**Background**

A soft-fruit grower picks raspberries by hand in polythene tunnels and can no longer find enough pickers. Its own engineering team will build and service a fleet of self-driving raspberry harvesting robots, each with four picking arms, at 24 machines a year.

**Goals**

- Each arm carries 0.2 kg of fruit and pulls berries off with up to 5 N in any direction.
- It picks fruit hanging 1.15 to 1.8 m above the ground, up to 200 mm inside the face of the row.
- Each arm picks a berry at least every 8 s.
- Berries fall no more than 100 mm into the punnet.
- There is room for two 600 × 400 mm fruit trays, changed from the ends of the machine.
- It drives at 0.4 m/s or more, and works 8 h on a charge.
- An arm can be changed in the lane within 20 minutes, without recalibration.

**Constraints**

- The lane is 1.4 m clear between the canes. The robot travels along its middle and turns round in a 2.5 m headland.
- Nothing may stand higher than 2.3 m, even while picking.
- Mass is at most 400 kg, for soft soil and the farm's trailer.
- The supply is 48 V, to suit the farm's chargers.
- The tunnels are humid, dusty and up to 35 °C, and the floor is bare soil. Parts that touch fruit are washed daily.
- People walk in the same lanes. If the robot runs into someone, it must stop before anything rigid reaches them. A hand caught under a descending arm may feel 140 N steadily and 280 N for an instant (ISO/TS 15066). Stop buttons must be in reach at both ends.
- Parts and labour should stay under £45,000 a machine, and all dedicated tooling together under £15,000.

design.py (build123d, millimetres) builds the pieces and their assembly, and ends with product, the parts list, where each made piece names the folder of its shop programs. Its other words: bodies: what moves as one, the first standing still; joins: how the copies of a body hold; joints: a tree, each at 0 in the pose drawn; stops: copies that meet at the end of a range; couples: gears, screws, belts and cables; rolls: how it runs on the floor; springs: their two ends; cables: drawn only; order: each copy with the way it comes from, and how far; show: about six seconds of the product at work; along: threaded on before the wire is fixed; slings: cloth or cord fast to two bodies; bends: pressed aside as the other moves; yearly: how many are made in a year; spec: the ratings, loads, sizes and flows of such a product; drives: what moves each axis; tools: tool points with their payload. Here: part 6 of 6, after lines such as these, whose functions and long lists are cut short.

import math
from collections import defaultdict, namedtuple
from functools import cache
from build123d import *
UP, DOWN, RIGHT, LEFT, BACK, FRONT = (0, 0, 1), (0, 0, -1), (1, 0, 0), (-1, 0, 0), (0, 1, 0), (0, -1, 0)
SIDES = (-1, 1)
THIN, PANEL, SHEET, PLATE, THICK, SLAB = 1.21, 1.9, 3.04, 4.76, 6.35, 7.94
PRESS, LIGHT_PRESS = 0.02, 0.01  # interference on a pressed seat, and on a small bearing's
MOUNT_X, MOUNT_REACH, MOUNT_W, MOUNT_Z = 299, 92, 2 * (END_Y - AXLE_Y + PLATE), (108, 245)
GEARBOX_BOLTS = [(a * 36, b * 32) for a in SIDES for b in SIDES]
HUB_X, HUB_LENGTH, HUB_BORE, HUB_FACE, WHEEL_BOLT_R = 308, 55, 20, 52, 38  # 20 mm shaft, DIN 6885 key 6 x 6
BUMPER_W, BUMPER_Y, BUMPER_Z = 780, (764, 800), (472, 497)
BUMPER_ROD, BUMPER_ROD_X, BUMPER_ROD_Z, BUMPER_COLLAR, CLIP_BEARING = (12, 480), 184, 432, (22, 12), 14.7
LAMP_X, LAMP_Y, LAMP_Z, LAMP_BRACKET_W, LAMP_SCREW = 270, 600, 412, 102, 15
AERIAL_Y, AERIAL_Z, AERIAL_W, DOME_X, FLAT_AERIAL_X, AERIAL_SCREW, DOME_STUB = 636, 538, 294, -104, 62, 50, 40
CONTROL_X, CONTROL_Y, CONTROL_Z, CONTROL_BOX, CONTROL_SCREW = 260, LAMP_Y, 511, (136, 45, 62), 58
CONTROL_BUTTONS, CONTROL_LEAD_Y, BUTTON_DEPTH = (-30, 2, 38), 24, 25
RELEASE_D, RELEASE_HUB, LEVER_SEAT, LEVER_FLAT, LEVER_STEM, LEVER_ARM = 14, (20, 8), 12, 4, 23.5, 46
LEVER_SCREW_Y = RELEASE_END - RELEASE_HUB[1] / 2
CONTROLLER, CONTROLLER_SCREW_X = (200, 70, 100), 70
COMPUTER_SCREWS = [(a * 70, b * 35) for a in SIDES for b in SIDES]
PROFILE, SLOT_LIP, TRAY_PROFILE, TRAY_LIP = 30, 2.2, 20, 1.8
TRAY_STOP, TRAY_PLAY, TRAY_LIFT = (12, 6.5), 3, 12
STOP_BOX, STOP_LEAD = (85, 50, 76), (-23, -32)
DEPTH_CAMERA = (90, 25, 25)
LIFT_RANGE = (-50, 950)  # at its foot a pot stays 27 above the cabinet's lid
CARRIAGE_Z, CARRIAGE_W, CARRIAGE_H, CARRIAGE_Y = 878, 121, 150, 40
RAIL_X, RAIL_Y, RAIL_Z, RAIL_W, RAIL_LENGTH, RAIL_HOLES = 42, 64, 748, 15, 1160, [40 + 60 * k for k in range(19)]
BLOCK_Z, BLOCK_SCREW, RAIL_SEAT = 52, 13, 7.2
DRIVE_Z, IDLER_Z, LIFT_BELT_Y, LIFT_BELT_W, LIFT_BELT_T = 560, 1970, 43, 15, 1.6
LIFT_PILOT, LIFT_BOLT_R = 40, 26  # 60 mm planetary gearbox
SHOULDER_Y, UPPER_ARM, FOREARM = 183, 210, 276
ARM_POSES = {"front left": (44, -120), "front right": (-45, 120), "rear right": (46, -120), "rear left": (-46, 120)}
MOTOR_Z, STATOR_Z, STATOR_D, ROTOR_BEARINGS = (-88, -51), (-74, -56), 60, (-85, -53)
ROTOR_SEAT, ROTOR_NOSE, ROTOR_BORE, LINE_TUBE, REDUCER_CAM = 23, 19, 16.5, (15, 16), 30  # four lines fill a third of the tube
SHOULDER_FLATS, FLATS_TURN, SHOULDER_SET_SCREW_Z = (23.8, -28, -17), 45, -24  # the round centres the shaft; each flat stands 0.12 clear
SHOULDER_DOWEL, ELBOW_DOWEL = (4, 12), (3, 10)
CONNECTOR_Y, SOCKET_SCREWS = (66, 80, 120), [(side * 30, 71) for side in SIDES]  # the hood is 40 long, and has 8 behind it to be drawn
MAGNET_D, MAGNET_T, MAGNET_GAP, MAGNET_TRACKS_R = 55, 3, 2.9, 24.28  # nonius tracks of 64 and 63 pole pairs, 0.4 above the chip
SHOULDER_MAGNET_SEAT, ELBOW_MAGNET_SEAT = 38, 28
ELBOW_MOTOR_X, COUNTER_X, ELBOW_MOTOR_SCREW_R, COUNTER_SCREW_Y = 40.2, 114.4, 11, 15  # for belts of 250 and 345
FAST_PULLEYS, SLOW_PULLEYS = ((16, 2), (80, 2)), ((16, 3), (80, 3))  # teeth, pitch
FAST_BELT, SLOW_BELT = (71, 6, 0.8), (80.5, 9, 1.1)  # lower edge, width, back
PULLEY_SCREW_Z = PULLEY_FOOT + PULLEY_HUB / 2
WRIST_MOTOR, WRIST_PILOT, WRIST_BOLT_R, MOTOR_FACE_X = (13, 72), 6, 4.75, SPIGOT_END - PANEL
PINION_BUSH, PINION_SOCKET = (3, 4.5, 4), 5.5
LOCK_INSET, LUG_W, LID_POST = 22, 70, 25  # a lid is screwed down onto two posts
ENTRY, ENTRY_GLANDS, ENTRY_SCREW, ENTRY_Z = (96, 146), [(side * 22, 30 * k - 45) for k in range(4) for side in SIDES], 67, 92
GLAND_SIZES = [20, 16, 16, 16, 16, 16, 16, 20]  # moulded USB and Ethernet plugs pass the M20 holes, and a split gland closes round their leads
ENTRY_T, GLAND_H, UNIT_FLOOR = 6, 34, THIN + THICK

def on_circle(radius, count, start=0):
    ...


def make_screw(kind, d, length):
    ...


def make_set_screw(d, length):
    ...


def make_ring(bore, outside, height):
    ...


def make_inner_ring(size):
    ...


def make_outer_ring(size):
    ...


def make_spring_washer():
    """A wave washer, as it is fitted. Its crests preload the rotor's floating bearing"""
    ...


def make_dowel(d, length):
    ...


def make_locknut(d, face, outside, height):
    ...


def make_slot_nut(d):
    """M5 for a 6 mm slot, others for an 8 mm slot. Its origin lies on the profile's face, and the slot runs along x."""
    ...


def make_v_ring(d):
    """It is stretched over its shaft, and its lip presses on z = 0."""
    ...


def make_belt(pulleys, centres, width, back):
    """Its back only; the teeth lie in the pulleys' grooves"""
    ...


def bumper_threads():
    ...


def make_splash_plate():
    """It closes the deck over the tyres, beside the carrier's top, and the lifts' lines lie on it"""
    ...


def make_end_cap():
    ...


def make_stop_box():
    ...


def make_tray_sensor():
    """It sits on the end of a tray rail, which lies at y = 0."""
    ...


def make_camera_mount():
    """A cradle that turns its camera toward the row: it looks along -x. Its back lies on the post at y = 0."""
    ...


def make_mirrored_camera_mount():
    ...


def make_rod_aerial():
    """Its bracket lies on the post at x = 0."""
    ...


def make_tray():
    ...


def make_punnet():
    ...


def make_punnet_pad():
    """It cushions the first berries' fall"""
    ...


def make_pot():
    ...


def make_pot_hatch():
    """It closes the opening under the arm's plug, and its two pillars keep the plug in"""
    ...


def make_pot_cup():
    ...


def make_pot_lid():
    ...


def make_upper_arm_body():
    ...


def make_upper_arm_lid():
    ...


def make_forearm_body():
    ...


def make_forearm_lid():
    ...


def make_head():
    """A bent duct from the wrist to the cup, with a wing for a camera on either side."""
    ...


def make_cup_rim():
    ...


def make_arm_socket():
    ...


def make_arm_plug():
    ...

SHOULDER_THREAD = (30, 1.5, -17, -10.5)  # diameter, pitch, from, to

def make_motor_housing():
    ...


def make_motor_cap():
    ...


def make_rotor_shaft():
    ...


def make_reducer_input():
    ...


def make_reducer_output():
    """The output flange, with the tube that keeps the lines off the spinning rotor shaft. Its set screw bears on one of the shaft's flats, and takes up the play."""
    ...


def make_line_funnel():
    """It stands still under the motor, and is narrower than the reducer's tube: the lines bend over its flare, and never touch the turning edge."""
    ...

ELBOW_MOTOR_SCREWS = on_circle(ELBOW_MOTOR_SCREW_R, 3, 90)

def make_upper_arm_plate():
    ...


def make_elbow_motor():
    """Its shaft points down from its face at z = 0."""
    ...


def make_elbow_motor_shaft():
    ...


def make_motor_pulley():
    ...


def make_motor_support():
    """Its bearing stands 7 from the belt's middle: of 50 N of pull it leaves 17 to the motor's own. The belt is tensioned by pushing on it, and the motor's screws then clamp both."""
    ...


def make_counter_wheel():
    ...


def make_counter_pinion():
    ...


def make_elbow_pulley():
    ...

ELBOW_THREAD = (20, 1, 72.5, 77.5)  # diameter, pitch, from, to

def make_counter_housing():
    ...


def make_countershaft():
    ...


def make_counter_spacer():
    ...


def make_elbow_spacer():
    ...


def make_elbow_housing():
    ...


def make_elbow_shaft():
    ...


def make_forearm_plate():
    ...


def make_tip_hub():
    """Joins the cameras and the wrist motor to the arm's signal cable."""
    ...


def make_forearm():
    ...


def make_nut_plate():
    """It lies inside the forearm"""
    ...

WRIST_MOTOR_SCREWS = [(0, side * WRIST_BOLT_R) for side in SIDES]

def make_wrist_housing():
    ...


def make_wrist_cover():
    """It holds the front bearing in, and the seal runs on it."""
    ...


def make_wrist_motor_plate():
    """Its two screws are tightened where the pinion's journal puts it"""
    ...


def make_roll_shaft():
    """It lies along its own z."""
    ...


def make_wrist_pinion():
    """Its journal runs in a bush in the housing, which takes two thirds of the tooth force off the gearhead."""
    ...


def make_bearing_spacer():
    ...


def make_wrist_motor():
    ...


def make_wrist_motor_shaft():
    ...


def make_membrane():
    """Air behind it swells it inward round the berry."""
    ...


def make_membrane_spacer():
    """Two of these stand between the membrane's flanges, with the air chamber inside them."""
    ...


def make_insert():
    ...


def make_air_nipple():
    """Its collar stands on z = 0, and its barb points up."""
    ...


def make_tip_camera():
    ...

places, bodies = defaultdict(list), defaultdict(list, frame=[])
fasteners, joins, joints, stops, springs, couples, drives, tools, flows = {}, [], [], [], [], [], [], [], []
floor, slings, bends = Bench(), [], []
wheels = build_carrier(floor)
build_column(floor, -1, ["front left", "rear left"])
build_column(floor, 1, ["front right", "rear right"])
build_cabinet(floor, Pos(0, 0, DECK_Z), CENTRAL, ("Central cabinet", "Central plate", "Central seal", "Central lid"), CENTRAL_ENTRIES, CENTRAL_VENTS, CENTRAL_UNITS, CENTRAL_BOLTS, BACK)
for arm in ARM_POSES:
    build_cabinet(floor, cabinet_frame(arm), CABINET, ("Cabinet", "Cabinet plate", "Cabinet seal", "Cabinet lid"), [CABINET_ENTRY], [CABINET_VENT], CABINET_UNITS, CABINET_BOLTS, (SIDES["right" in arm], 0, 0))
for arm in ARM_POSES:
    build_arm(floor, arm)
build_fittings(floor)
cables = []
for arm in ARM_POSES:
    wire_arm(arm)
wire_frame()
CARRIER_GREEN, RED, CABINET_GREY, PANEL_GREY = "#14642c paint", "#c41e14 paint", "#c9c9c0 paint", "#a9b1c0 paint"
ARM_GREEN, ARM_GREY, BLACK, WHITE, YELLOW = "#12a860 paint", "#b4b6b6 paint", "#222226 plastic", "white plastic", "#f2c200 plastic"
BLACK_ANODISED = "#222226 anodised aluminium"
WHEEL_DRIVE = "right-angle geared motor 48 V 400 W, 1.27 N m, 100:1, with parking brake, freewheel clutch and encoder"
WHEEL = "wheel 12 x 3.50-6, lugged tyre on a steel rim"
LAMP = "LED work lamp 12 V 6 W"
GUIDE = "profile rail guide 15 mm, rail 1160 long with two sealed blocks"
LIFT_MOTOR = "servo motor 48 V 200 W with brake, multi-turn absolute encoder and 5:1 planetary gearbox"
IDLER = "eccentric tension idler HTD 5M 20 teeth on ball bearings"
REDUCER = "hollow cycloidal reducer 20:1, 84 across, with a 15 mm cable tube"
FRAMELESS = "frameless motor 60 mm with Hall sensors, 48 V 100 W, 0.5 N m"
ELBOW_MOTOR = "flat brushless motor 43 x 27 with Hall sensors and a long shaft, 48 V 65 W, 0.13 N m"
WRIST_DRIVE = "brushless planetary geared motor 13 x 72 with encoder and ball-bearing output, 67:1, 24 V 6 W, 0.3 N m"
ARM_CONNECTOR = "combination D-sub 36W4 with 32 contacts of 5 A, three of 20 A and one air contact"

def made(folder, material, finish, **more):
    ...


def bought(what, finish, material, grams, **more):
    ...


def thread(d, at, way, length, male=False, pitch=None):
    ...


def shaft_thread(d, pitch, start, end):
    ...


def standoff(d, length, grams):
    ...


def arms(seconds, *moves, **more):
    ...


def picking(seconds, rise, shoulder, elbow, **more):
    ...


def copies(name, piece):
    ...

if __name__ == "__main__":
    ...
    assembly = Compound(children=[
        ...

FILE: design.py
        *copies("Reducer output", make_reducer_output()),  # Reducer output
        *copies("Reducer input", make_reducer_input()),  # Reducer input
        *copies("Set screw M6x6", make_set_screw(6, 6)),  # Set screw M6x6
        *copies("Motor housing", make_motor_housing()),  # Motor housing
        *copies("Spring washer", make_spring_washer()),  # Spring washer
        *copies("Shoulder stator", make_ring(37, STATOR_D, STATOR_Z[1] - STATOR_Z[0])),  # Shoulder stator
        *copies("Bearing 6804 outer", make_outer_ring("6804")),  # Bearing 6804 outer
        *copies("Bearing 6804 inner", make_inner_ring("6804")),  # Bearing 6804 inner
        *copies("Rotor shaft", make_rotor_shaft()),  # Rotor shaft
        *copies("Shoulder rotor", make_ring(ROTOR_SEAT + 0.04, 36, STATOR_Z[1] - STATOR_Z[0] - 2)),  # Shoulder rotor
        *copies("Motor cap", make_motor_cap()),  # Motor cap
        *copies("Line funnel", make_line_funnel()),  # Line funnel
        *copies("Arm socket", make_arm_socket()),  # Arm socket
        *copies("Arm plug", make_arm_plug()),  # Arm plug
        *copies("Pot", make_pot()),  # Pot
        *copies("Pot lid", make_pot_lid()),  # Pot lid
        *copies("Pot cup", make_pot_cup()),  # Pot cup
        *copies("Pot hatch", make_pot_hatch()),  # Pot hatch
        *copies("V-ring 40", make_v_ring(40)),  # V-ring 40
        *copies("Upper arm body", make_upper_arm_body()),  # Upper arm body
        *copies("Upper arm plate", make_upper_arm_plate()),  # Upper arm plate
        *copies("Elbow housing", make_elbow_housing()),  # Elbow housing
        *copies("Bearing 6805 outer", make_outer_ring("6805")),  # Bearing 6805 outer
        *copies("Bearing 6805 inner", make_inner_ring("6805")),  # Bearing 6805 inner
        *copies("Elbow spacer", make_elbow_spacer()),  # Elbow spacer
        *copies("Elbow shaft", make_elbow_shaft()),  # Elbow shaft
        *copies("Elbow dowel", make_dowel(*ELBOW_DOWEL)),  # Elbow dowel
        *copies("Elbow pulley", make_elbow_pulley()),  # Elbow pulley
        *copies("Locknut M20", make_locknut(20, 26, 32, 6)),  # Locknut M20
        *copies("Elbow magnet ring", make_ring(ELBOW_MAGNET_SEAT + 0.04, MAGNET_D, MAGNET_T)),  # Elbow magnet ring
        *copies("Counter housing", make_counter_housing()),  # Counter housing
        *copies("Washer M3", make_ring(3.2, 7, 0.5)),  # Washer M3
        *copies("Bearing 688 outer", make_outer_ring("688")),  # Bearing 688 outer
        *copies("Bearing 688 inner", make_inner_ring("688")),  # Bearing 688 inner
        *copies("Counter spacer", make_counter_spacer()),  # Counter spacer
        *copies("Countershaft", make_countershaft()),  # Countershaft
        *copies("Counter pinion", make_counter_pinion()),  # Counter pinion
        *copies("Elbow belt", make_belt(SLOW_PULLEYS, UPPER_ARM - COUNTER_X, *SLOW_BELT[1:])),  # Elbow belt
        *copies("Counter wheel", make_counter_wheel()),  # Counter wheel
        *copies("Counter washer", make_ring(3.2, 12, 1)),  # Counter washer
        *copies("Elbow motor", make_elbow_motor()),  # Elbow motor
        *copies("Elbow motor shaft", make_elbow_motor_shaft()),  # Elbow motor shaft
        *copies("Motor support", make_motor_support()),  # Motor support
        *copies("Bearing 695 outer", make_outer_ring("695")),  # Bearing 695 outer
        *copies("Bearing 695 inner", make_inner_ring("695")),  # Bearing 695 inner
        *copies("Motor pulley", make_motor_pulley()),  # Motor pulley
        *copies("Set screw M3x5", make_set_screw(3, 5)),  # Set screw M3x5
        *copies("Motor belt", make_belt(FAST_PULLEYS, COUNTER_X - ELBOW_MOTOR_X, *FAST_BELT[1:])),  # Motor belt
        *copies("Upper arm lid", make_upper_arm_lid()),  # Upper arm lid
        *copies("V-ring 32", make_v_ring(32)),  # V-ring 32
        *copies("Forearm body", make_forearm_body()),  # Forearm body
        *copies("Forearm plate", make_forearm_plate()),  # Forearm plate
        *copies("Forearm", make_forearm()),  # Forearm
        *copies("Nut plate", make_nut_plate()),  # Nut plate
        *copies("Tip hub", make_tip_hub()),  # Tip hub
        *copies("Forearm lid", make_forearm_lid()),  # Forearm lid
        *copies("Wrist housing", make_wrist_housing()),  # Wrist housing
        *copies("Roll shaft", make_roll_shaft()),  # Roll shaft
        *copies("Bearing 6801 outer", make_outer_ring("6801")),  # Bearing 6801 outer
        *copies("Bearing 6801 inner", make_inner_ring("6801")),  # Bearing 6801 inner
        *copies("Bearing spacer", make_bearing_spacer()),  # Bearing spacer
        *copies("Wrist cover", make_wrist_cover()),  # Wrist cover
        *copies("V-ring 12", make_v_ring(12)),  # V-ring 12
        *copies("Pinion bush", make_ring(PINION_BUSH[0] + 0.02, PINION_BUSH[1] + PRESS, PINION_BUSH[2])),  # Pinion bush
        *copies("Wrist motor plate", make_wrist_motor_plate()),  # Wrist motor plate
        *copies("Wrist motor", make_wrist_motor()),  # Wrist motor
        *copies("Wrist motor shaft", make_wrist_motor_shaft()),  # Wrist motor shaft
        *copies("Wrist pinion", make_wrist_pinion()),  # Wrist pinion
        *copies("Set screw M2x3", make_set_screw(2, 3)),  # Set screw M2x3
        *copies("Head", make_head()),  # Head
        *copies("Tip camera", make_tip_camera()),  # Tip camera
        *copies("Air nipple", make_air_nipple()),  # Air nipple
        *copies("Insert M2", make_insert()),  # Insert M2
        *copies("Membrane", make_membrane()),  # Membrane
        *copies("Membrane spacer", make_membrane_spacer()),  # Membrane spacer
        *copies("Cup rim", make_cup_rim()),  # Cup rim
        *copies("Tray sensor", make_tray_sensor()),  # Tray sensor
        *copies("End cap", make_end_cap()),  # End cap
        *copies("Camera mount", make_camera_mount()),  # Camera mount
        *copies("Splash plate", make_splash_plate()),  # Splash plate
        *copies("Mirrored camera mount", make_mirrored_camera_mount()),  # Mirrored camera mount
        *copies("Stop box", make_stop_box()),  # Stop box
        *copies("Rod aerial", make_rod_aerial()),  # Rod aerial
        *copies("Tray stop", make_ring(5.3, *TRAY_STOP)),  # Tray stop
        *copies("Slot nut M5", make_slot_nut(5)),  # Slot nut M5
        *copies("Tray", make_tray()),  # Tray
        *copies("Punnet", make_punnet()),  # Punnet
        *copies("Punnet pad", make_punnet_pad()),  # Punnet pad
        *copies("Button screw M2.5x6", make_screw("button", 2.5, 6)),  # Button screw M2.5x6
        *copies("Button screw M2.5x8", make_screw("button", 2.5, 8)),  # Button screw M2.5x8
        *copies("Button screw M3x10", make_screw("button", 3, 10)),  # Button screw M3x10
        *copies("Button screw M3x12", make_screw("button", 3, 12)),  # Button screw M3x12
        *copies("Button screw M3x14", make_screw("button", 3, 14)),  # Button screw M3x14
        *copies("Button screw M3x22", make_screw("button", 3, 22)),  # Button screw M3x22
        *copies("Button screw M3x8", make_screw("button", 3, 8)),  # Button screw M3x8
        *copies("Button screw M4x10", make_screw("button", 4, 10)),  # Button screw M4x10
        *copies("Button screw M4x14", make_screw("button", 4, 14)),  # Button screw M4x14
        *copies("Button screw M4x6", make_screw("button", 4, 6)),  # Button screw M4x6
        *copies("Button screw M4x8", make_screw("button", 4, 8)),  # Button screw M4x8
        *copies("Button screw M5x12", make_screw("button", 5, 12)),  # Button screw M5x12
        *copies("Button screw M5x16", make_screw("button", 5, 16)),  # Button screw M5x16
        *copies("Button screw M5x20", make_screw("button", 5, 20)),  # Button screw M5x20
        *copies("Button screw M6x10", make_screw("button", 6, 10)),  # Button screw M6x10
        *copies("Button screw M6x12", make_screw("button", 6, 12)),  # Button screw M6x12
        *copies("Button screw M6x16", make_screw("button", 6, 16)),  # Button screw M6x16
        *copies("Button screw M6x20", make_screw("button", 6, 20)),  # Button screw M6x20
        *copies("Button screw M6x30", make_screw("button", 6, 30)),  # Button screw M6x30
        *copies("Button screw M6x40", make_screw("button", 6, 40)),  # Button screw M6x40
        *copies("Button screw M6x8", make_screw("button", 6, 8)),  # Button screw M6x8
        *copies("Button screw M8x25", make_screw("button", 8, 25)),  # Button screw M8x25
        *copies("Button screw M8x40", make_screw("button", 8, 40)),  # Button screw M8x40
        *copies("Button screw M8x50", make_screw("button", 8, 50)),  # Button screw M8x50
        *copies("Button screw M8x70", make_screw("button", 8, 70)),  # Button screw M8x70
        *copies("Cap screw M1.6x4", make_screw("cap", 1.6, 4)),  # Cap screw M1.6x4
        *copies("Cap screw M2x6", make_screw("cap", 2, 6)),  # Cap screw M2x6
        *copies("Cap screw M2.5x8", make_screw("cap", 2.5, 8)),  # Cap screw M2.5x8
        *copies("Cap screw M3x12", make_screw("cap", 3, 12)),  # Cap screw M3x12
        *copies("Cap screw M3x16", make_screw("cap", 3, 16)),  # Cap screw M3x16
        *copies("Cap screw M4x12", make_screw("cap", 4, 12)),  # Cap screw M4x12
        *copies("Cap screw M4x14", make_screw("cap", 4, 14)),  # Cap screw M4x14
        *copies("Cap screw M4x16", make_screw("cap", 4, 16)),  # Cap screw M4x16
        *copies("Cap screw M4x45", make_screw("cap", 4, 45)),  # Cap screw M4x45
        *copies("Cap screw M5x12", make_screw("cap", 5, 12)),  # Cap screw M5x12
        *copies("Cap screw M5x40", make_screw("cap", 5, 40)),  # Cap screw M5x40
        *copies("Cap screw M6x12", make_screw("cap", 6, 12)),  # Cap screw M6x12
        *copies("Cap screw M6x16", make_screw("cap", 6, 16)),  # Cap screw M6x16
        *copies("Cap screw M8x12", make_screw("cap", 8, 12)),  # Cap screw M8x12
        *copies("Cap screw M8x16", make_screw("cap", 8, 16)),  # Cap screw M8x16
        *copies("Cap screw M8x20", make_screw("cap", 8, 20)),  # Cap screw M8x20
        *copies("Cap screw M8x40", make_screw("cap", 8, 40)),  # Cap screw M8x40
        *copies("Sunk screw M4x8", make_screw("sunk", 4, 8)),  # Sunk screw M4x8
        *copies("Sunk screw M5x20", make_screw("sunk", 5, 20)),  # Sunk screw M5x20
        *copies("Sunk screw M6x20", make_screw("sunk", 6, 20)),  # Sunk screw M6x20
        *copies("Tapping screw 2.9x6.5", make_screw("tapping", 2.9, 6.5)),  # Tapping screw 2.9x6.5
        *copies("Tapping screw 3.5x13", make_screw("tapping", 3.5, 13)),  # Tapping screw 3.5x13
        *copies("Tapping screw 3.5x19", make_screw("tapping", 3.5, 19)),  # Tapping screw 3.5x19
        *copies("Tapping screw 3.5x22", make_screw("tapping", 3.5, 22)),  # Tapping screw 3.5x22
        *copies("Tapping screw 3.5x25", make_screw("tapping", 3.5, 25)),  # Tapping screw 3.5x25
        *copies("Tapping screw 3.5x9.5", make_screw("tapping", 3.5, 9.5)),  # Tapping screw 3.5x9.5
    ])

product = {
    "name": "Four-arm raspberry harvesting robot",
    "yearly": 24,
    "pieces": {
        "Chassis side": made("chassis_side", "mild steel S235", CARRIER_GREEN),
        "Chassis end": made("chassis_end", "mild steel S235", CARRIER_GREEN),
        "Nut M8": {"bought": "ISO4032 M8"},
        "Bulkhead": made("bulkhead", "mild steel S235", CARRIER_GREEN),
        "Battery stop": made("battery_stop", "mild steel S235", CARRIER_GREEN),
        "Outrigger": made("outrigger", "mild steel S235", CARRIER_GREEN),
        "Axle web": made("axle_web", "mild steel S235", CARRIER_GREEN),
        "Motor mount": made("motor_mount", "mild steel S235", CARRIER_GREEN),
        "Wall bush": bought("snap bush for a 24 mm hole", BLACK, "PA6", 1),
        "Bush 24": bought("snap bush for a 24 mm hole", BLACK, "PA6", 1),
        "Battery pad": bought("self-adhesive foam pad 150 x 40 x 15", "black rubber", "EPDM foam", 14),
        "Battery runner": made("battery_runner", "acetal (POM)", BLACK),
        "Wheel controller": bought("vehicle controller 48 V 4 x 30 A with brake outputs, contactor, safe torque off, fused 48 V 80 A and 12 V 8 A outputs, CAN and sealed plugs, IP67", BLACK, "aluminium", 1800, threads=[thread(6, (side * CONTROLLER_SCREW_X, 0, 0), UP, 14) for side in SIDES]),
        "Carrier top": made("carrier_top", "aluminium 5052-H32", "aluminium"),
        "Carrier computer": bought("navigation computer 12 V 25 W with six USB 3 ports, Ethernet and CAN on sealed sockets, IP67", "black paint", "aluminium", 850, threads=[thread(4, (x, y, 0), DOWN, 10) for x, y in COMPUTER_SCREWS]),
        "Tub hatch seal": bought("die-cut foam gasket 340 x 280 x 2", "black rubber", "EPDM foam", 8),
        "Tub hatch": made("tub_hatch", "aluminium 5052-H32", CARRIER_GREEN),
        "Computer hatch": made("computer_hatch", "aluminium 5052-H32", CARRIER_GREEN),
        "Bush 18": bought("snap bush for an 18 mm hole", BLACK, "PA6", 0.8),
        "Insert nut M5": {"bought": "ISO7040 M5"},
        "Wheel gearmotor": bought(WHEEL_DRIVE, "steel", "steel", 6550, threads=[thread(8, (-PLATE, y, z), LEFT, 16) for y, z in GEARBOX_BOLTS]),
        "Wheel gearmotor shaft": bought(WHEEL_DRIVE, "steel", "steel", 340, threads=[thread(8, (HUB_X - MOUNT_X + HUB_LENGTH - 1, 0, 0), LEFT, 22)]),
        "Release shaft": bought(WHEEL_DRIVE, "steel", "steel", 140, threads=[thread(4, (0, side * LEVER_SCREW_Y, -RELEASE_HUB[0] / 2), UP, 5) for side in SIDES]),
        "Release lever": bought("freewheel lever with a flatted stem, sold with the geared motor", "zinc steel", "steel", 50),
        "Wheel hub": made("wheel_hub", "steel C45", "zinc steel"),
        "Hub washer": bought("shaft end washer 8.4 x 32 x 3", "zinc steel", "steel", 18),
        "Rim": bought(WHEEL, "grey paint", "steel", 1100),
        "Tyre": bought(WHEEL, "#262422 rubber", "rubber NR", 2100),
        "Battery": bought("LiFePO4 battery 48 V 2.5 kWh with handle, protection, thermistor and 80 A fuse", "#1c1e22 plastic", "ABS", 22000),
        "Battery bar": made("battery_bar", "mild steel S235", CARRIER_GREEN),
        "Knob": bought("knob with M8 stud", "#d8201c plastic", "PA6", 22, threads=[thread(8, (0, 0, 0), DOWN, 18, True)]),
        "Battery socket": bought("two-pole panel socket 120 A for 16 mm2, keyed", "grey plastic", "PC", 50),
        "Battery plug": bought("two-pole battery plug 120 A for 16 mm2, keyed", "grey plastic", "PC", 45),
        "Visor": made("visor", "PA12", RED),
        "Depth camera": bought("stereo depth camera, USB 5 V 2 W", "#2a2c30 paint", "aluminium", 75, threads=[thread(3, (0, 0, 0), BACK, 8), thread(3, (0, DEPTH_CAMERA[1], 0), FRONT, 8)]),
        "Lamp bracket": made("lamp_bracket", "mild steel S235", RED),
        "Lamp": bought(LAMP, BLACK, "aluminium", 90, threads=[thread(4, (side * LAMP_SCREW, 0, 0), FRONT, 10) for side in SIDES]),
        "Lamp lens": bought(LAMP, "white plastic", "PC", 3),
        "Bumper": bought("two-channel safety edge on an aluminium rail, 780 long, trips at 25 N", "#303236 rubber", "aluminium", 1000, threads=[thread(5, (x, BUMPER_Y[0], z), BACK, 12) for x, z in bumper_threads()]),
        "Bumper bracket": made("bumper_bracket", "mild steel S235", "black paint"),
        "Bumper rod": made("bumper_rod", "stainless steel 303", "stainless steel"),
        "Bumper guide": made("bumper_guide", "mild steel S235", "black paint"),
        "Guide packer": made("guide_packer", "mild steel S235", "black paint"),
        "Bumper spring": made("bumper_spring", "stainless steel 304", "stainless steel"),
        "Clip bearing": bought("plain clip bearing for a 12 mm shaft in 3 mm sheet", BLACK, "acetal (POM)", 0.6),
        "Set collar": bought("set collar DIN 705 A12", "stainless steel", "stainless steel", 24, threads=[thread(6, (BUMPER_ROD[0] / 2, 0, BUMPER_COLLAR[1] / 2), RIGHT, 5)]),
        "Aerial bracket": made("aerial_bracket", "mild steel S235", RED),
        "Dome aerial": bought("GNSS aerial with receiver, USB", WHITE, "ASA", 140, threads=[thread(5, (0, 0, 0), UP, 12)]),
        "Flat aerial": bought("LTE aerial with modem, USB", WHITE, "ASA", 320, threads=[thread(5, (side * AERIAL_SCREW, 0, 0), UP, 12) for side in SIDES]),
        "Aerial stub": standoff(5, DOME_STUB, 26),
        "Control bracket": made("control_bracket", "mild steel S235", RED),
        "Control box": bought("enclosure for three 22 mm buttons, IP65", YELLOW, "PC", 210, threads=[thread(4, (side * CONTROL_SCREW, 0, 0), FRONT, 10) for side in SIDES] + [thread(22, (x, -CONTROL_BOX[1], 0), BACK, 6, pitch=1) for x in CONTROL_BUTTONS]),
        "Off button": bought("push button 22 mm, black, 24 V 2 A", BLACK, "PA6", 25, threads=[thread(22, (0, 0, 0), DOWN, 10, True, 1)]),
        "On button": bought("push button 22 mm, white, 24 V 2 A", WHITE, "PA6", 25, threads=[thread(22, (0, 0, 0), DOWN, 10, True, 1)]),
        "Stop button": bought("emergency stop button 22 mm, two break contacts, 24 V 2 A", "#e8261a plastic", "PA6", 45, threads=[thread(22, (0, 0, 0), DOWN, 10, True, 1)]),
        "Inner rail": made("inner_rail", "aluminium 6063-T6", "aluminium"),
        "Slot nut M6": bought("slot nut M6 for an 8 mm slot", "zinc steel", "steel", 9, threads=[thread(6, (0, 0, -SLOT_LIP), DOWN, 5)]),
        "Slot nut M8": bought("slot nut M8 for an 8 mm slot", "zinc steel", "steel", 9, threads=[thread(8, (0, 0, -SLOT_LIP), DOWN, 5)]),
        "Cross rail": made("cross_rail", "aluminium 6063-T6", "aluminium"),
        "End rail": made("end_rail", "aluminium 6063-T6", "aluminium"),
        "Outer rail": made("outer_rail", "aluminium 6063-T6", "aluminium"),
        "Short post": made("short_post", "aluminium 6063-T6", "aluminium"),
        "Tall post": made("tall_post", "aluminium 6063-T6", "aluminium"),
        "Centre post": made("centre_post", "aluminium 6063-T6", "aluminium"),
        "Gusset": bought("angle bracket for 30 mm profile", "aluminium", "aluminium", 20),
        "Washer M8": bought("heavy washer DIN 7349 M8", "stainless steel", "stainless steel", 9),
        "Column base": made("column_base", "aluminium 6061-T6", "aluminium"),
        "Spine": made("spine", "aluminium 6063-T6", "aluminium"),
        "Guide rail": bought(GUIDE, "steel", "steel", 1450),
        "Guide block": bought(GUIDE, "steel", "steel", 95, threads=[thread(4, (side * BLOCK_SCREW, CARRIAGE_Y - RAIL_Y, 0), BACK, 6) for side in SIDES]),
        "Stop post": made("stop_post", "mild steel S235", "zinc steel"),
        "Buffer": bought("rubber sleeve 15.5 x 24 x 14", "black rubber", "rubber NR", 4),
        "Limit switch": bought("inductive proximity switch M8, 2 mm on all metals, 24 V 0.2 W", "stainless steel", "stainless steel", 18, threads=[thread(8, (0, 0, 20), DOWN, 40, True, 1)]),
        "Switch nut": {"bought": "ISO4035 M8x1"},
        "Lift motor": bought(LIFT_MOTOR, "black paint", "steel", 2300, threads=[thread(5, (x, y, 0), DOWN, 10) for x, y in on_circle(LIFT_BOLT_R, 4, 45)]),
        "Lift motor shaft": bought(LIFT_MOTOR, "steel", "steel", 70),
        "Lift pulley": bought("timing pulley HTD 5M 20 teeth, bore 14 with keyway", "aluminium", "aluminium", 30, threads=[thread(4, (0, 9, LIFT_BELT_W / 2), BACK, 5)]),
        "Set screw M4x4": {"bought": "ISO4026 M4x4"},
        "Idler hub": bought(IDLER, "steel", "steel", 45),
        "Idler wheel": bought(IDLER, "aluminium", "aluminium", 25),
        "Insert nut M8": {"bought": "ISO7040 M8"},
        "Lift belt": bought("steel-corded timing belt HTD 5M 2920 x 15", "black rubber", "TPU", 180),
        "Carriage": made("carriage", "aluminium 6061-T6", BLACK_ANODISED),
        "Neck": made("neck", "aluminium 6061-T6", BLACK_ANODISED),
        "Neck dowel": {"bought": "ISO2338 4x12"},
        "Belt clamp": made("belt_clamp", "PA12", BLACK),
        "Chain bracket": made("chain_bracket", "aluminium 5052-H32", "aluminium"),
        "Drag chain": bought("drag chain 15 x 22, radius 38", BLACK, "PA6", 110),
        "Insert nut M4": {"bought": "ISO10511 M4"},
        "Corner post": made("corner_post", "aluminium 6063-T6", "aluminium"),
        "Middle post": made("middle_post", "aluminium 6063-T6", "aluminium"),
        "Side panel": made("side_panel", "aluminium 5052-H32", PANEL_GREY),
        "End panel": made("end_panel", "aluminium 5052-H32", PANEL_GREY),
        "Slot brush": bought("strip brush on a self-adhesive backing, 1280 long", "#14161c plastic", "PA6", 70, flexible=True),
        "Roof": made("roof", "aluminium 5052-H32", "#0c8a4c paint"),
        "Central cabinet": made("central_cabinet", "steel DC01", CABINET_GREY),
        "Lock lug": made("lock_lug", "mild steel S235", CABINET_GREY),
        "Central plate": made("central_plate", "aluminium 6061-T6", "aluminium"),
        "Cable entry": bought("cable entry plate with gasket and six M16 and two M20 threads, IP65", "#c9c9c0 plastic", "PA6", 85, threads=[thread(d, (*at, 0), UP, ENTRY_T, pitch=1.5) for at, d in zip(ENTRY_GLANDS, GLAND_SIZES)]),
        "Cable gland": bought("cable gland M16 x 1.5 with bend protection, IP68", BLACK, "PA6", 7, threads=[thread(16, (0, 0, 0), DOWN, 8, True, 1.5)]),
        "Split gland": bought("split cable gland M20 x 1.5 for leads with plugs, with inserts for 3 to 9 mm, IP65", BLACK, "PA6", 12, threads=[thread(20, (0, 0, 0), DOWN, 8, True, 1.5)]),
        "Computer": bought("vision computer 12 V 60 W", "black paint", "aluminium", 1900),
        "Network switch": bought("Ethernet switch 24 V 8 W with ten ports, one of them with PoE to IEEE 802.3af", "blue paint", "aluminium", 420),
        "Converter 24 V": bought("DC converter 48 V to 24 V 300 W", "aluminium", "aluminium", 700),
        "Converter 12 V": bought("DC converter 48 V to 12 V 100 W", "aluminium", "aluminium", 380),
        "Safety relay": bought("two-channel safety relay 24 V with four outputs, feedback loop and monitored reset", YELLOW, "PA6", 220),
        "Contactor": bought("two-pole DC contactor 48 V 80 A with mirror contact, coil 24 V", "grey plastic", "PA6", 420),
        "Precharge unit": bought("precharge relay 48 V with a 22 ohm 50 W resistor, voltage monitor and force-guided contacts", BLACK, "PA6", 110),
        "Fuse block": bought("fuse block 58 V 100 A with twenty blade fuses on four rails, and through terminals", BLACK, "PA6", 420),
        "Air pump": bought("diaphragm air pump 24 V 30 W with filter and pressure switch", "black paint", "aluminium", 900),
        "Air reservoir": bought("air reservoir 0.3 l with regulator and relief valve, 0.35 bar", "aluminium", "aluminium", 380),
        "Filter fan": bought("filter fan 24 V 3 W, clip-in, 92 mm cut-out", "#d2d2cc plastic", "ABS", 210),

        "Exit filter": bought("exit filter with louvres, clip-in, 92 mm cut-out, IP54", "#d2d2cc plastic", "ABS", 70),
        "Fan switch": bought("rocker switch 24 V 2 A", "#e8261a plastic", "PA6", 5),
        "Service panel": bought("clip-in panel with two capped Ethernet sockets, IP65", BLACK, "PA6", 25),
        "Lid post": standoff(6, LID_POST, 15),
        "Central seal": bought("foam edge seal frame 380 x 510", "black rubber", "EPDM foam", 95),
        "Central lid": made("central_lid", "steel DC01", CABINET_GREY),
        "Escutcheon": bought("sealing escutcheon 28 x 28", "light grey plastic", "PA6", 4),
        "Side rail": made("side_rail", "aluminium 6063-T6", "aluminium"),
        "Washer M6": bought("heavy washer DIN 7349 M6", "stainless steel", "stainless steel", 4.6),
        "Tray rail": made("tray_rail", "aluminium 6063-T6", "aluminium"),
        "Cabinet": made("cabinet", "steel DC01", CABINET_GREY),
        "Cabinet plate": made("cabinet_plate", "aluminium 6061-T6", "aluminium"),
        "Lift drive": bought("servo controller 48 V 5 A with brake output, a current limit for each direction, safe torque off, safely limited speed, three switch inputs and CAN", "black paint", "aluminium", 600),
        "Joint drive": bought("brushless servo controller 48 V 8 A peak with RS-422 BiSS input, safe torque off, short-circuit braking and CAN", "blue paint", "aluminium", 220),
        "Valve block": bought("fill valve (shut without power) and vent valve (open without power) on a manifold, 24 V 2 x 2 W", "aluminium", "aluminium", 160),
        "Arm controller": bought("arm controller 24 V 12 W with Ethernet, CAN, three USB ports, four 24 V outputs, two 24 V inputs, an analogue input and through terminals", "black paint", "aluminium", 110),
        "Cabinet fuses": bought("fuse block 58 V 20 A with six blade fuses on three rails, and through terminals", BLACK, "PA6", 80),
        "Floor bush": bought("snap-in entry plate for a 56 mm hole with a sealing membrane for eleven lines, IP65", BLACK, "PA6", 9),
        "Board spacer": bought("spacer 3.2 x 6 x 8", "white plastic", "PA6", 0.2),
        "Valve board": made("valve_board", "FR4", "green plastic"),
        "Gland plate seal": bought("die-cut foam gasket 250 x 152 x 2", "black rubber", "EPDM foam", 5),
        "Gland plate": made("gland_plate", "steel DC01", CABINET_GREY),
        "Cabinet seal": bought("foam edge seal frame 285 x 285", "black rubber", "EPDM foam", 60),
        "Cabinet lid": made("cabinet_lid", "steel DC01", CABINET_GREY),
        "Shoulder plate": made("shoulder_plate", "aluminium 6061-T6", "aluminium"),
        "Shoulder housing": made("shoulder_housing", "aluminium 6061-T6", "aluminium"),
        "Bearing 6807 outer": bought("sealed ball bearing 6807, 35 x 47 x 7", "steel", "bearing steel 100Cr6", 18),
        "Bearing 6807 inner": bought("sealed ball bearing 6807, 35 x 47 x 7", "steel", "bearing steel 100Cr6", 11),
        "Shoulder spacer": made("shoulder_spacer", "aluminium 6061-T6", "aluminium"),
        "Encoder board": made("encoder_board", "FR4", "green plastic"),
        "Shoulder shaft": made("shoulder_shaft", "stainless steel 303", "stainless steel", threads=[shaft_thread(*SHOULDER_THREAD)]),
        "Shoulder dowel": {"bought": "ISO2338 4x12"},
        "Locknut M30": bought("locknut KM6, M30 x 1.5", "steel", "steel", 43, threads=[thread(30, (0, 0, 0), UP, 7, pitch=1.5)]),
        "Shoulder magnet ring": bought("axial nonius encoder ring 38 x 55 x 3, 64 and 63 pole pairs on a steel hub", "dark grey plastic", "ferrite", 22),
        "Reducer case": bought(REDUCER, "steel", "steel", 430),
        "Reducer output": bought(REDUCER, "steel", "steel", 70, threads=[thread(6, (SHOULDER_FLATS[0] / 2, 0, SHOULDER_SET_SCREW_Z), RIGHT, 8)]),
        "Reducer input": bought(REDUCER, "steel", "steel", 25),
        "Set screw M6x6": {"bought": "ISO4026 M6x6"},
        "Motor housing": made("motor_housing", "aluminium 6061-T6", "aluminium"),
        "Spring washer": bought("wave washer 26.5 x 31.6 x 0.4 for a 32 mm bearing, three waves, free height 1.8", "steel", "spring steel", 0.73, flexible=True),
        "Shoulder stator": bought(FRAMELESS, "copper", "steel", 190),
        "Bearing 6804 outer": {"bought": "BEARING 6804"},
        "Bearing 6804 inner": {"bought": "BEARING 6804"},
        "Rotor shaft": made("rotor_shaft", "stainless steel 303", "stainless steel"),
        "Shoulder rotor": bought(FRAMELESS, "steel", "steel", 85),
        "Motor cap": made("motor_cap", "aluminium 6061-T6", "aluminium"),
        "Line funnel": made("line_funnel", "PA12", BLACK),
        "Arm socket": bought(f"socket of a {ARM_CONNECTOR}", BLACK, "PA6", 22, threads=[thread(3, (x, y, 0), DOWN, 6) for x, y in SOCKET_SCREWS]),
        "Arm plug": bought(f"hooded plug of a {ARM_CONNECTOR}", BLACK, "PA6", 30),
        "Pot": made("pot", "PA12", ARM_GREY),
        "Pot lid": made("pot_lid", "PA12", ARM_GREEN),
        "Pot cup": made("pot_cup", "PA12", ARM_GREY),
        "Pot hatch": made("pot_hatch", "PA12", ARM_GREY),
        "V-ring 40": bought("V-ring seal for a 40 mm shaft", "black rubber", "rubber NBR", 2),
        "Upper arm body": made("upper_arm_body", "PA12", ARM_GREY),
        "Upper arm plate": made("upper_arm_plate", "aluminium 6061-T6", "aluminium"),
        "Elbow housing": made("elbow_housing", "aluminium 6061-T6", "aluminium"),
        "Bearing 6805 outer": {"bought": "BEARING 6805"},
        "Bearing 6805 inner": {"bought": "BEARING 6805"},
        "Elbow spacer": made("elbow_spacer", "aluminium 6061-T6", "aluminium"),
        "Elbow shaft": made("elbow_shaft", "stainless steel 303", "stainless steel", threads=[shaft_thread(*ELBOW_THREAD)]),
        "Elbow dowel": {"bought": "ISO2338 3x10"},
        "Elbow pulley": bought("timing pulley HTD 3M 80 teeth, D-bore 24", "aluminium", "aluminium", 115),
        "Locknut M20": bought("locknut KM4, M20 x 1", "steel", "steel", 19, threads=[thread(20, (0, 0, 0), UP, 6, pitch=1)]),
        "Elbow magnet ring": bought("axial nonius encoder ring 28 x 55 x 3, 64 and 63 pole pairs on a steel hub", "dark grey plastic", "ferrite", 30),
        "Counter housing": made("counter_housing", "aluminium 6061-T6", "aluminium"),
        "Washer M3": {"bought": "ISO7089 M3"},
        "Bearing 688 outer": {"bought": "BEARING 688"},
        "Bearing 688 inner": {"bought": "BEARING 688"},
        "Counter spacer": made("counter_spacer", "aluminium 6061-T6", "aluminium"),
        "Countershaft": made("countershaft", "stainless steel 303", "stainless steel"),
        "Counter pinion": bought("timing pulley HTD 3M 16 teeth, D-bore 8", "aluminium", "aluminium", 6),
        "Elbow belt": bought("timing belt HTD 3M 345 x 9", "black rubber", "rubber CR", 8),
        "Counter wheel": bought("timing pulley GT2 80 teeth, D-bore 8", "aluminium", "aluminium", 45),
        "Counter washer": bought("shaft end washer 3.2 x 12 x 1", "stainless steel", "stainless steel", 0.8),
        "Elbow motor": bought(ELBOW_MOTOR, "steel", "steel", 143, threads=[thread(3, (x, y, 0), UP, 6) for x, y in ELBOW_MOTOR_SCREWS]),
        "Elbow motor shaft": bought(ELBOW_MOTOR, "steel", "steel", 7),
        "Motor support": made("motor_support", "aluminium 6061-T6", "aluminium"),
        "Bearing 695 outer": {"bought": "BEARING 695"},
        "Bearing 695 inner": {"bought": "BEARING 695"},
        "Motor pulley": bought("timing pulley GT2 16 teeth, bore 5", "aluminium", "aluminium", 6, threads=[thread(3, (0, 2.5, PULLEY_SCREW_Z), BACK, 4)]),
        "Set screw M3x5": {"bought": "ISO4026 M3x5"},
        "Motor belt": bought("timing belt GT2 250 x 6", "black rubber", "rubber CR", 3),
        "Upper arm lid": made("upper_arm_lid", "PA12", ARM_GREEN),
        "V-ring 32": bought("V-ring seal for a 32 mm shaft", "black rubber", "rubber NBR", 2),
        "Forearm body": made("forearm_body", "PA12", ARM_GREY),
        "Forearm plate": made("forearm_plate", "aluminium 6061-T6", "aluminium"),
        "Forearm": made("forearm", "aluminium 6063-T6", BLACK_ANODISED),
        "Nut plate": made("nut_plate", "aluminium 6061-T6", "aluminium"),
        "Tip hub": bought("USB hub and motor driver module, with its own motor supply of 24 V 1 A", BLACK, "ABS", 12),
        "Forearm lid": made("forearm_lid", "PA12", ARM_GREEN),
        "Wrist housing": made("wrist_housing", "aluminium 6061-T6", BLACK_ANODISED),
        "Roll shaft": made("roll_shaft", "stainless steel 303", "stainless steel"),
        "Bearing 6801 outer": {"bought": "BEARING 6801"},
        "Bearing 6801 inner": {"bought": "BEARING 6801"},
        "Bearing spacer": made("bearing_spacer", "aluminium 6061-T6", "aluminium"),
        "Wrist cover": made("wrist_cover", "aluminium 5052-H32", BLACK_ANODISED),
        "V-ring 12": bought("V-ring seal for a 12 mm shaft", "black rubber", "rubber NBR", 1),
        "Pinion bush": bought("oiled sintered bush 3 x 4.5 x 4", "bronze", "bronze", 0.3),
        "Wrist motor plate": made("wrist_motor_plate", "aluminium 5052-H32", "aluminium"),
        "Wrist motor": bought(WRIST_DRIVE, "steel", "steel", 52, threads=[thread(1.6, (x, y, MOTOR_FACE_X), DOWN, 3.5) for x, y in WRIST_MOTOR_SCREWS]),
        "Wrist motor shaft": bought(WRIST_DRIVE, "steel", "steel", 1),
        "Wrist pinion": made("wrist_pinion", "brass C360", "brass"),
        "Set screw M2x3": {"bought": "ISO4026 M2x3"},
        "Head": made("head", "PA12", "#222226 paint"),
        "Tip camera": bought("camera module 14 mm with window and LED ring, USB 5 V 1 W", "#101018 plastic", "aluminium", 7),
        "Air nipple": bought("barbed nipple for a 4 x 2.5 tube", "brass", "brass", 0.6),
        "Insert M2": {"bought": "INSERT M2x4"},
        "Membrane": made("membrane", "silicone", "#e8e0d8 rubber"),  # platinum-cured food grade of Shore A 20
        "Membrane spacer": made("membrane_spacer", "PA12", BLACK),
        "Cup rim": made("cup_rim", "PA12", "#222226 paint"),
        "Tray sensor": bought("photoelectric sensor 24 V 1 W", BLACK, "ABS", 25),
        "End cap": bought("end cap for 30 mm profile", BLACK, "PA6", 3),
        "Camera mount": made("camera_mount", "PA12", BLACK),
        "Splash plate": made("splash_plate", "aluminium 5052-H32", "aluminium"),
        "Mirrored camera mount": made("mirrored_camera_mount", "PA12", BLACK),
        "Stop box": bought("enclosure for one 22 mm button, IP65", YELLOW, "PC", 150, threads=[thread(22, (0, -STOP_BOX[1], 0), BACK, 6, pitch=1)]),
        "Rod aerial": bought("WLAN rod aerial with access point and bracket, powered by Ethernet", WHITE, "ASA", 240),
        "Tray stop": bought("spacer 5.3 x 12 x 6.5", "aluminium", "aluminium", 1.6),
        "Slot nut M5": bought("slot nut M5 for a 6 mm slot", "zinc steel", "steel", 4, threads=[thread(5, (0, 0, -TRAY_LIP), DOWN, 3.9)]),
        "Tray": bought("fruit tray 600 x 400", BLACK, "PP", 850),
        "Punnet": bought("punnet 186 x 112", "clear", "PET", 12),
        "Punnet pad": {"bought": "foam pad for a punnet, 170 x 96 x 6", "finish": WHITE, "material": "foam"},
        **fasteners,
    },
    "bodies": dict(bodies),
    "joins": joins,
    "joints": joints,
    "stops": stops,
    "springs": springs,
    "couples": couples,
    "slings": slings,
    "bends": bends,
    "drives": drives,
    "tools": tools,
    "rolls": {"along": [0, 1, 0], "wheels": wheels},
    "cables": cables,
    "order": floor.steps,
    "show": [
        picking(1.5, 0, 10, -110, roll=300),  # drive on, and rise to the fruit
        picking(0.8, 0, -50, -45),  # reach into the canes
        picking(0.4, 50, -50, -45),  # lift the cup round the berry
        picking(0.6, -40, -20, -90),  # pull it off
        arms(1.5, (780, -35, -60, 25), (120, -45, -50, -25), *[(LIFT_RANGE[0], -20, 130)] * 2),  # the front arms go for the next berry, the rear ones swing in low over the tray
        arms(0.8, (830, -35, -60, 25), (170, -45, -50, -25), *[(LIFT_RANGE[0], -20, 130, 150)] * 2),  # and tip their fruit out
        arms(1.6, *[(0, abs(shoulder), -abs(elbow)) for shoulder, elbow in ARM_POSES.values()]),  # fold away
    ],
    "spec": {"grams": 340000, "volts": 48, "size": [1600, None, 1998], "flows": flows},
}
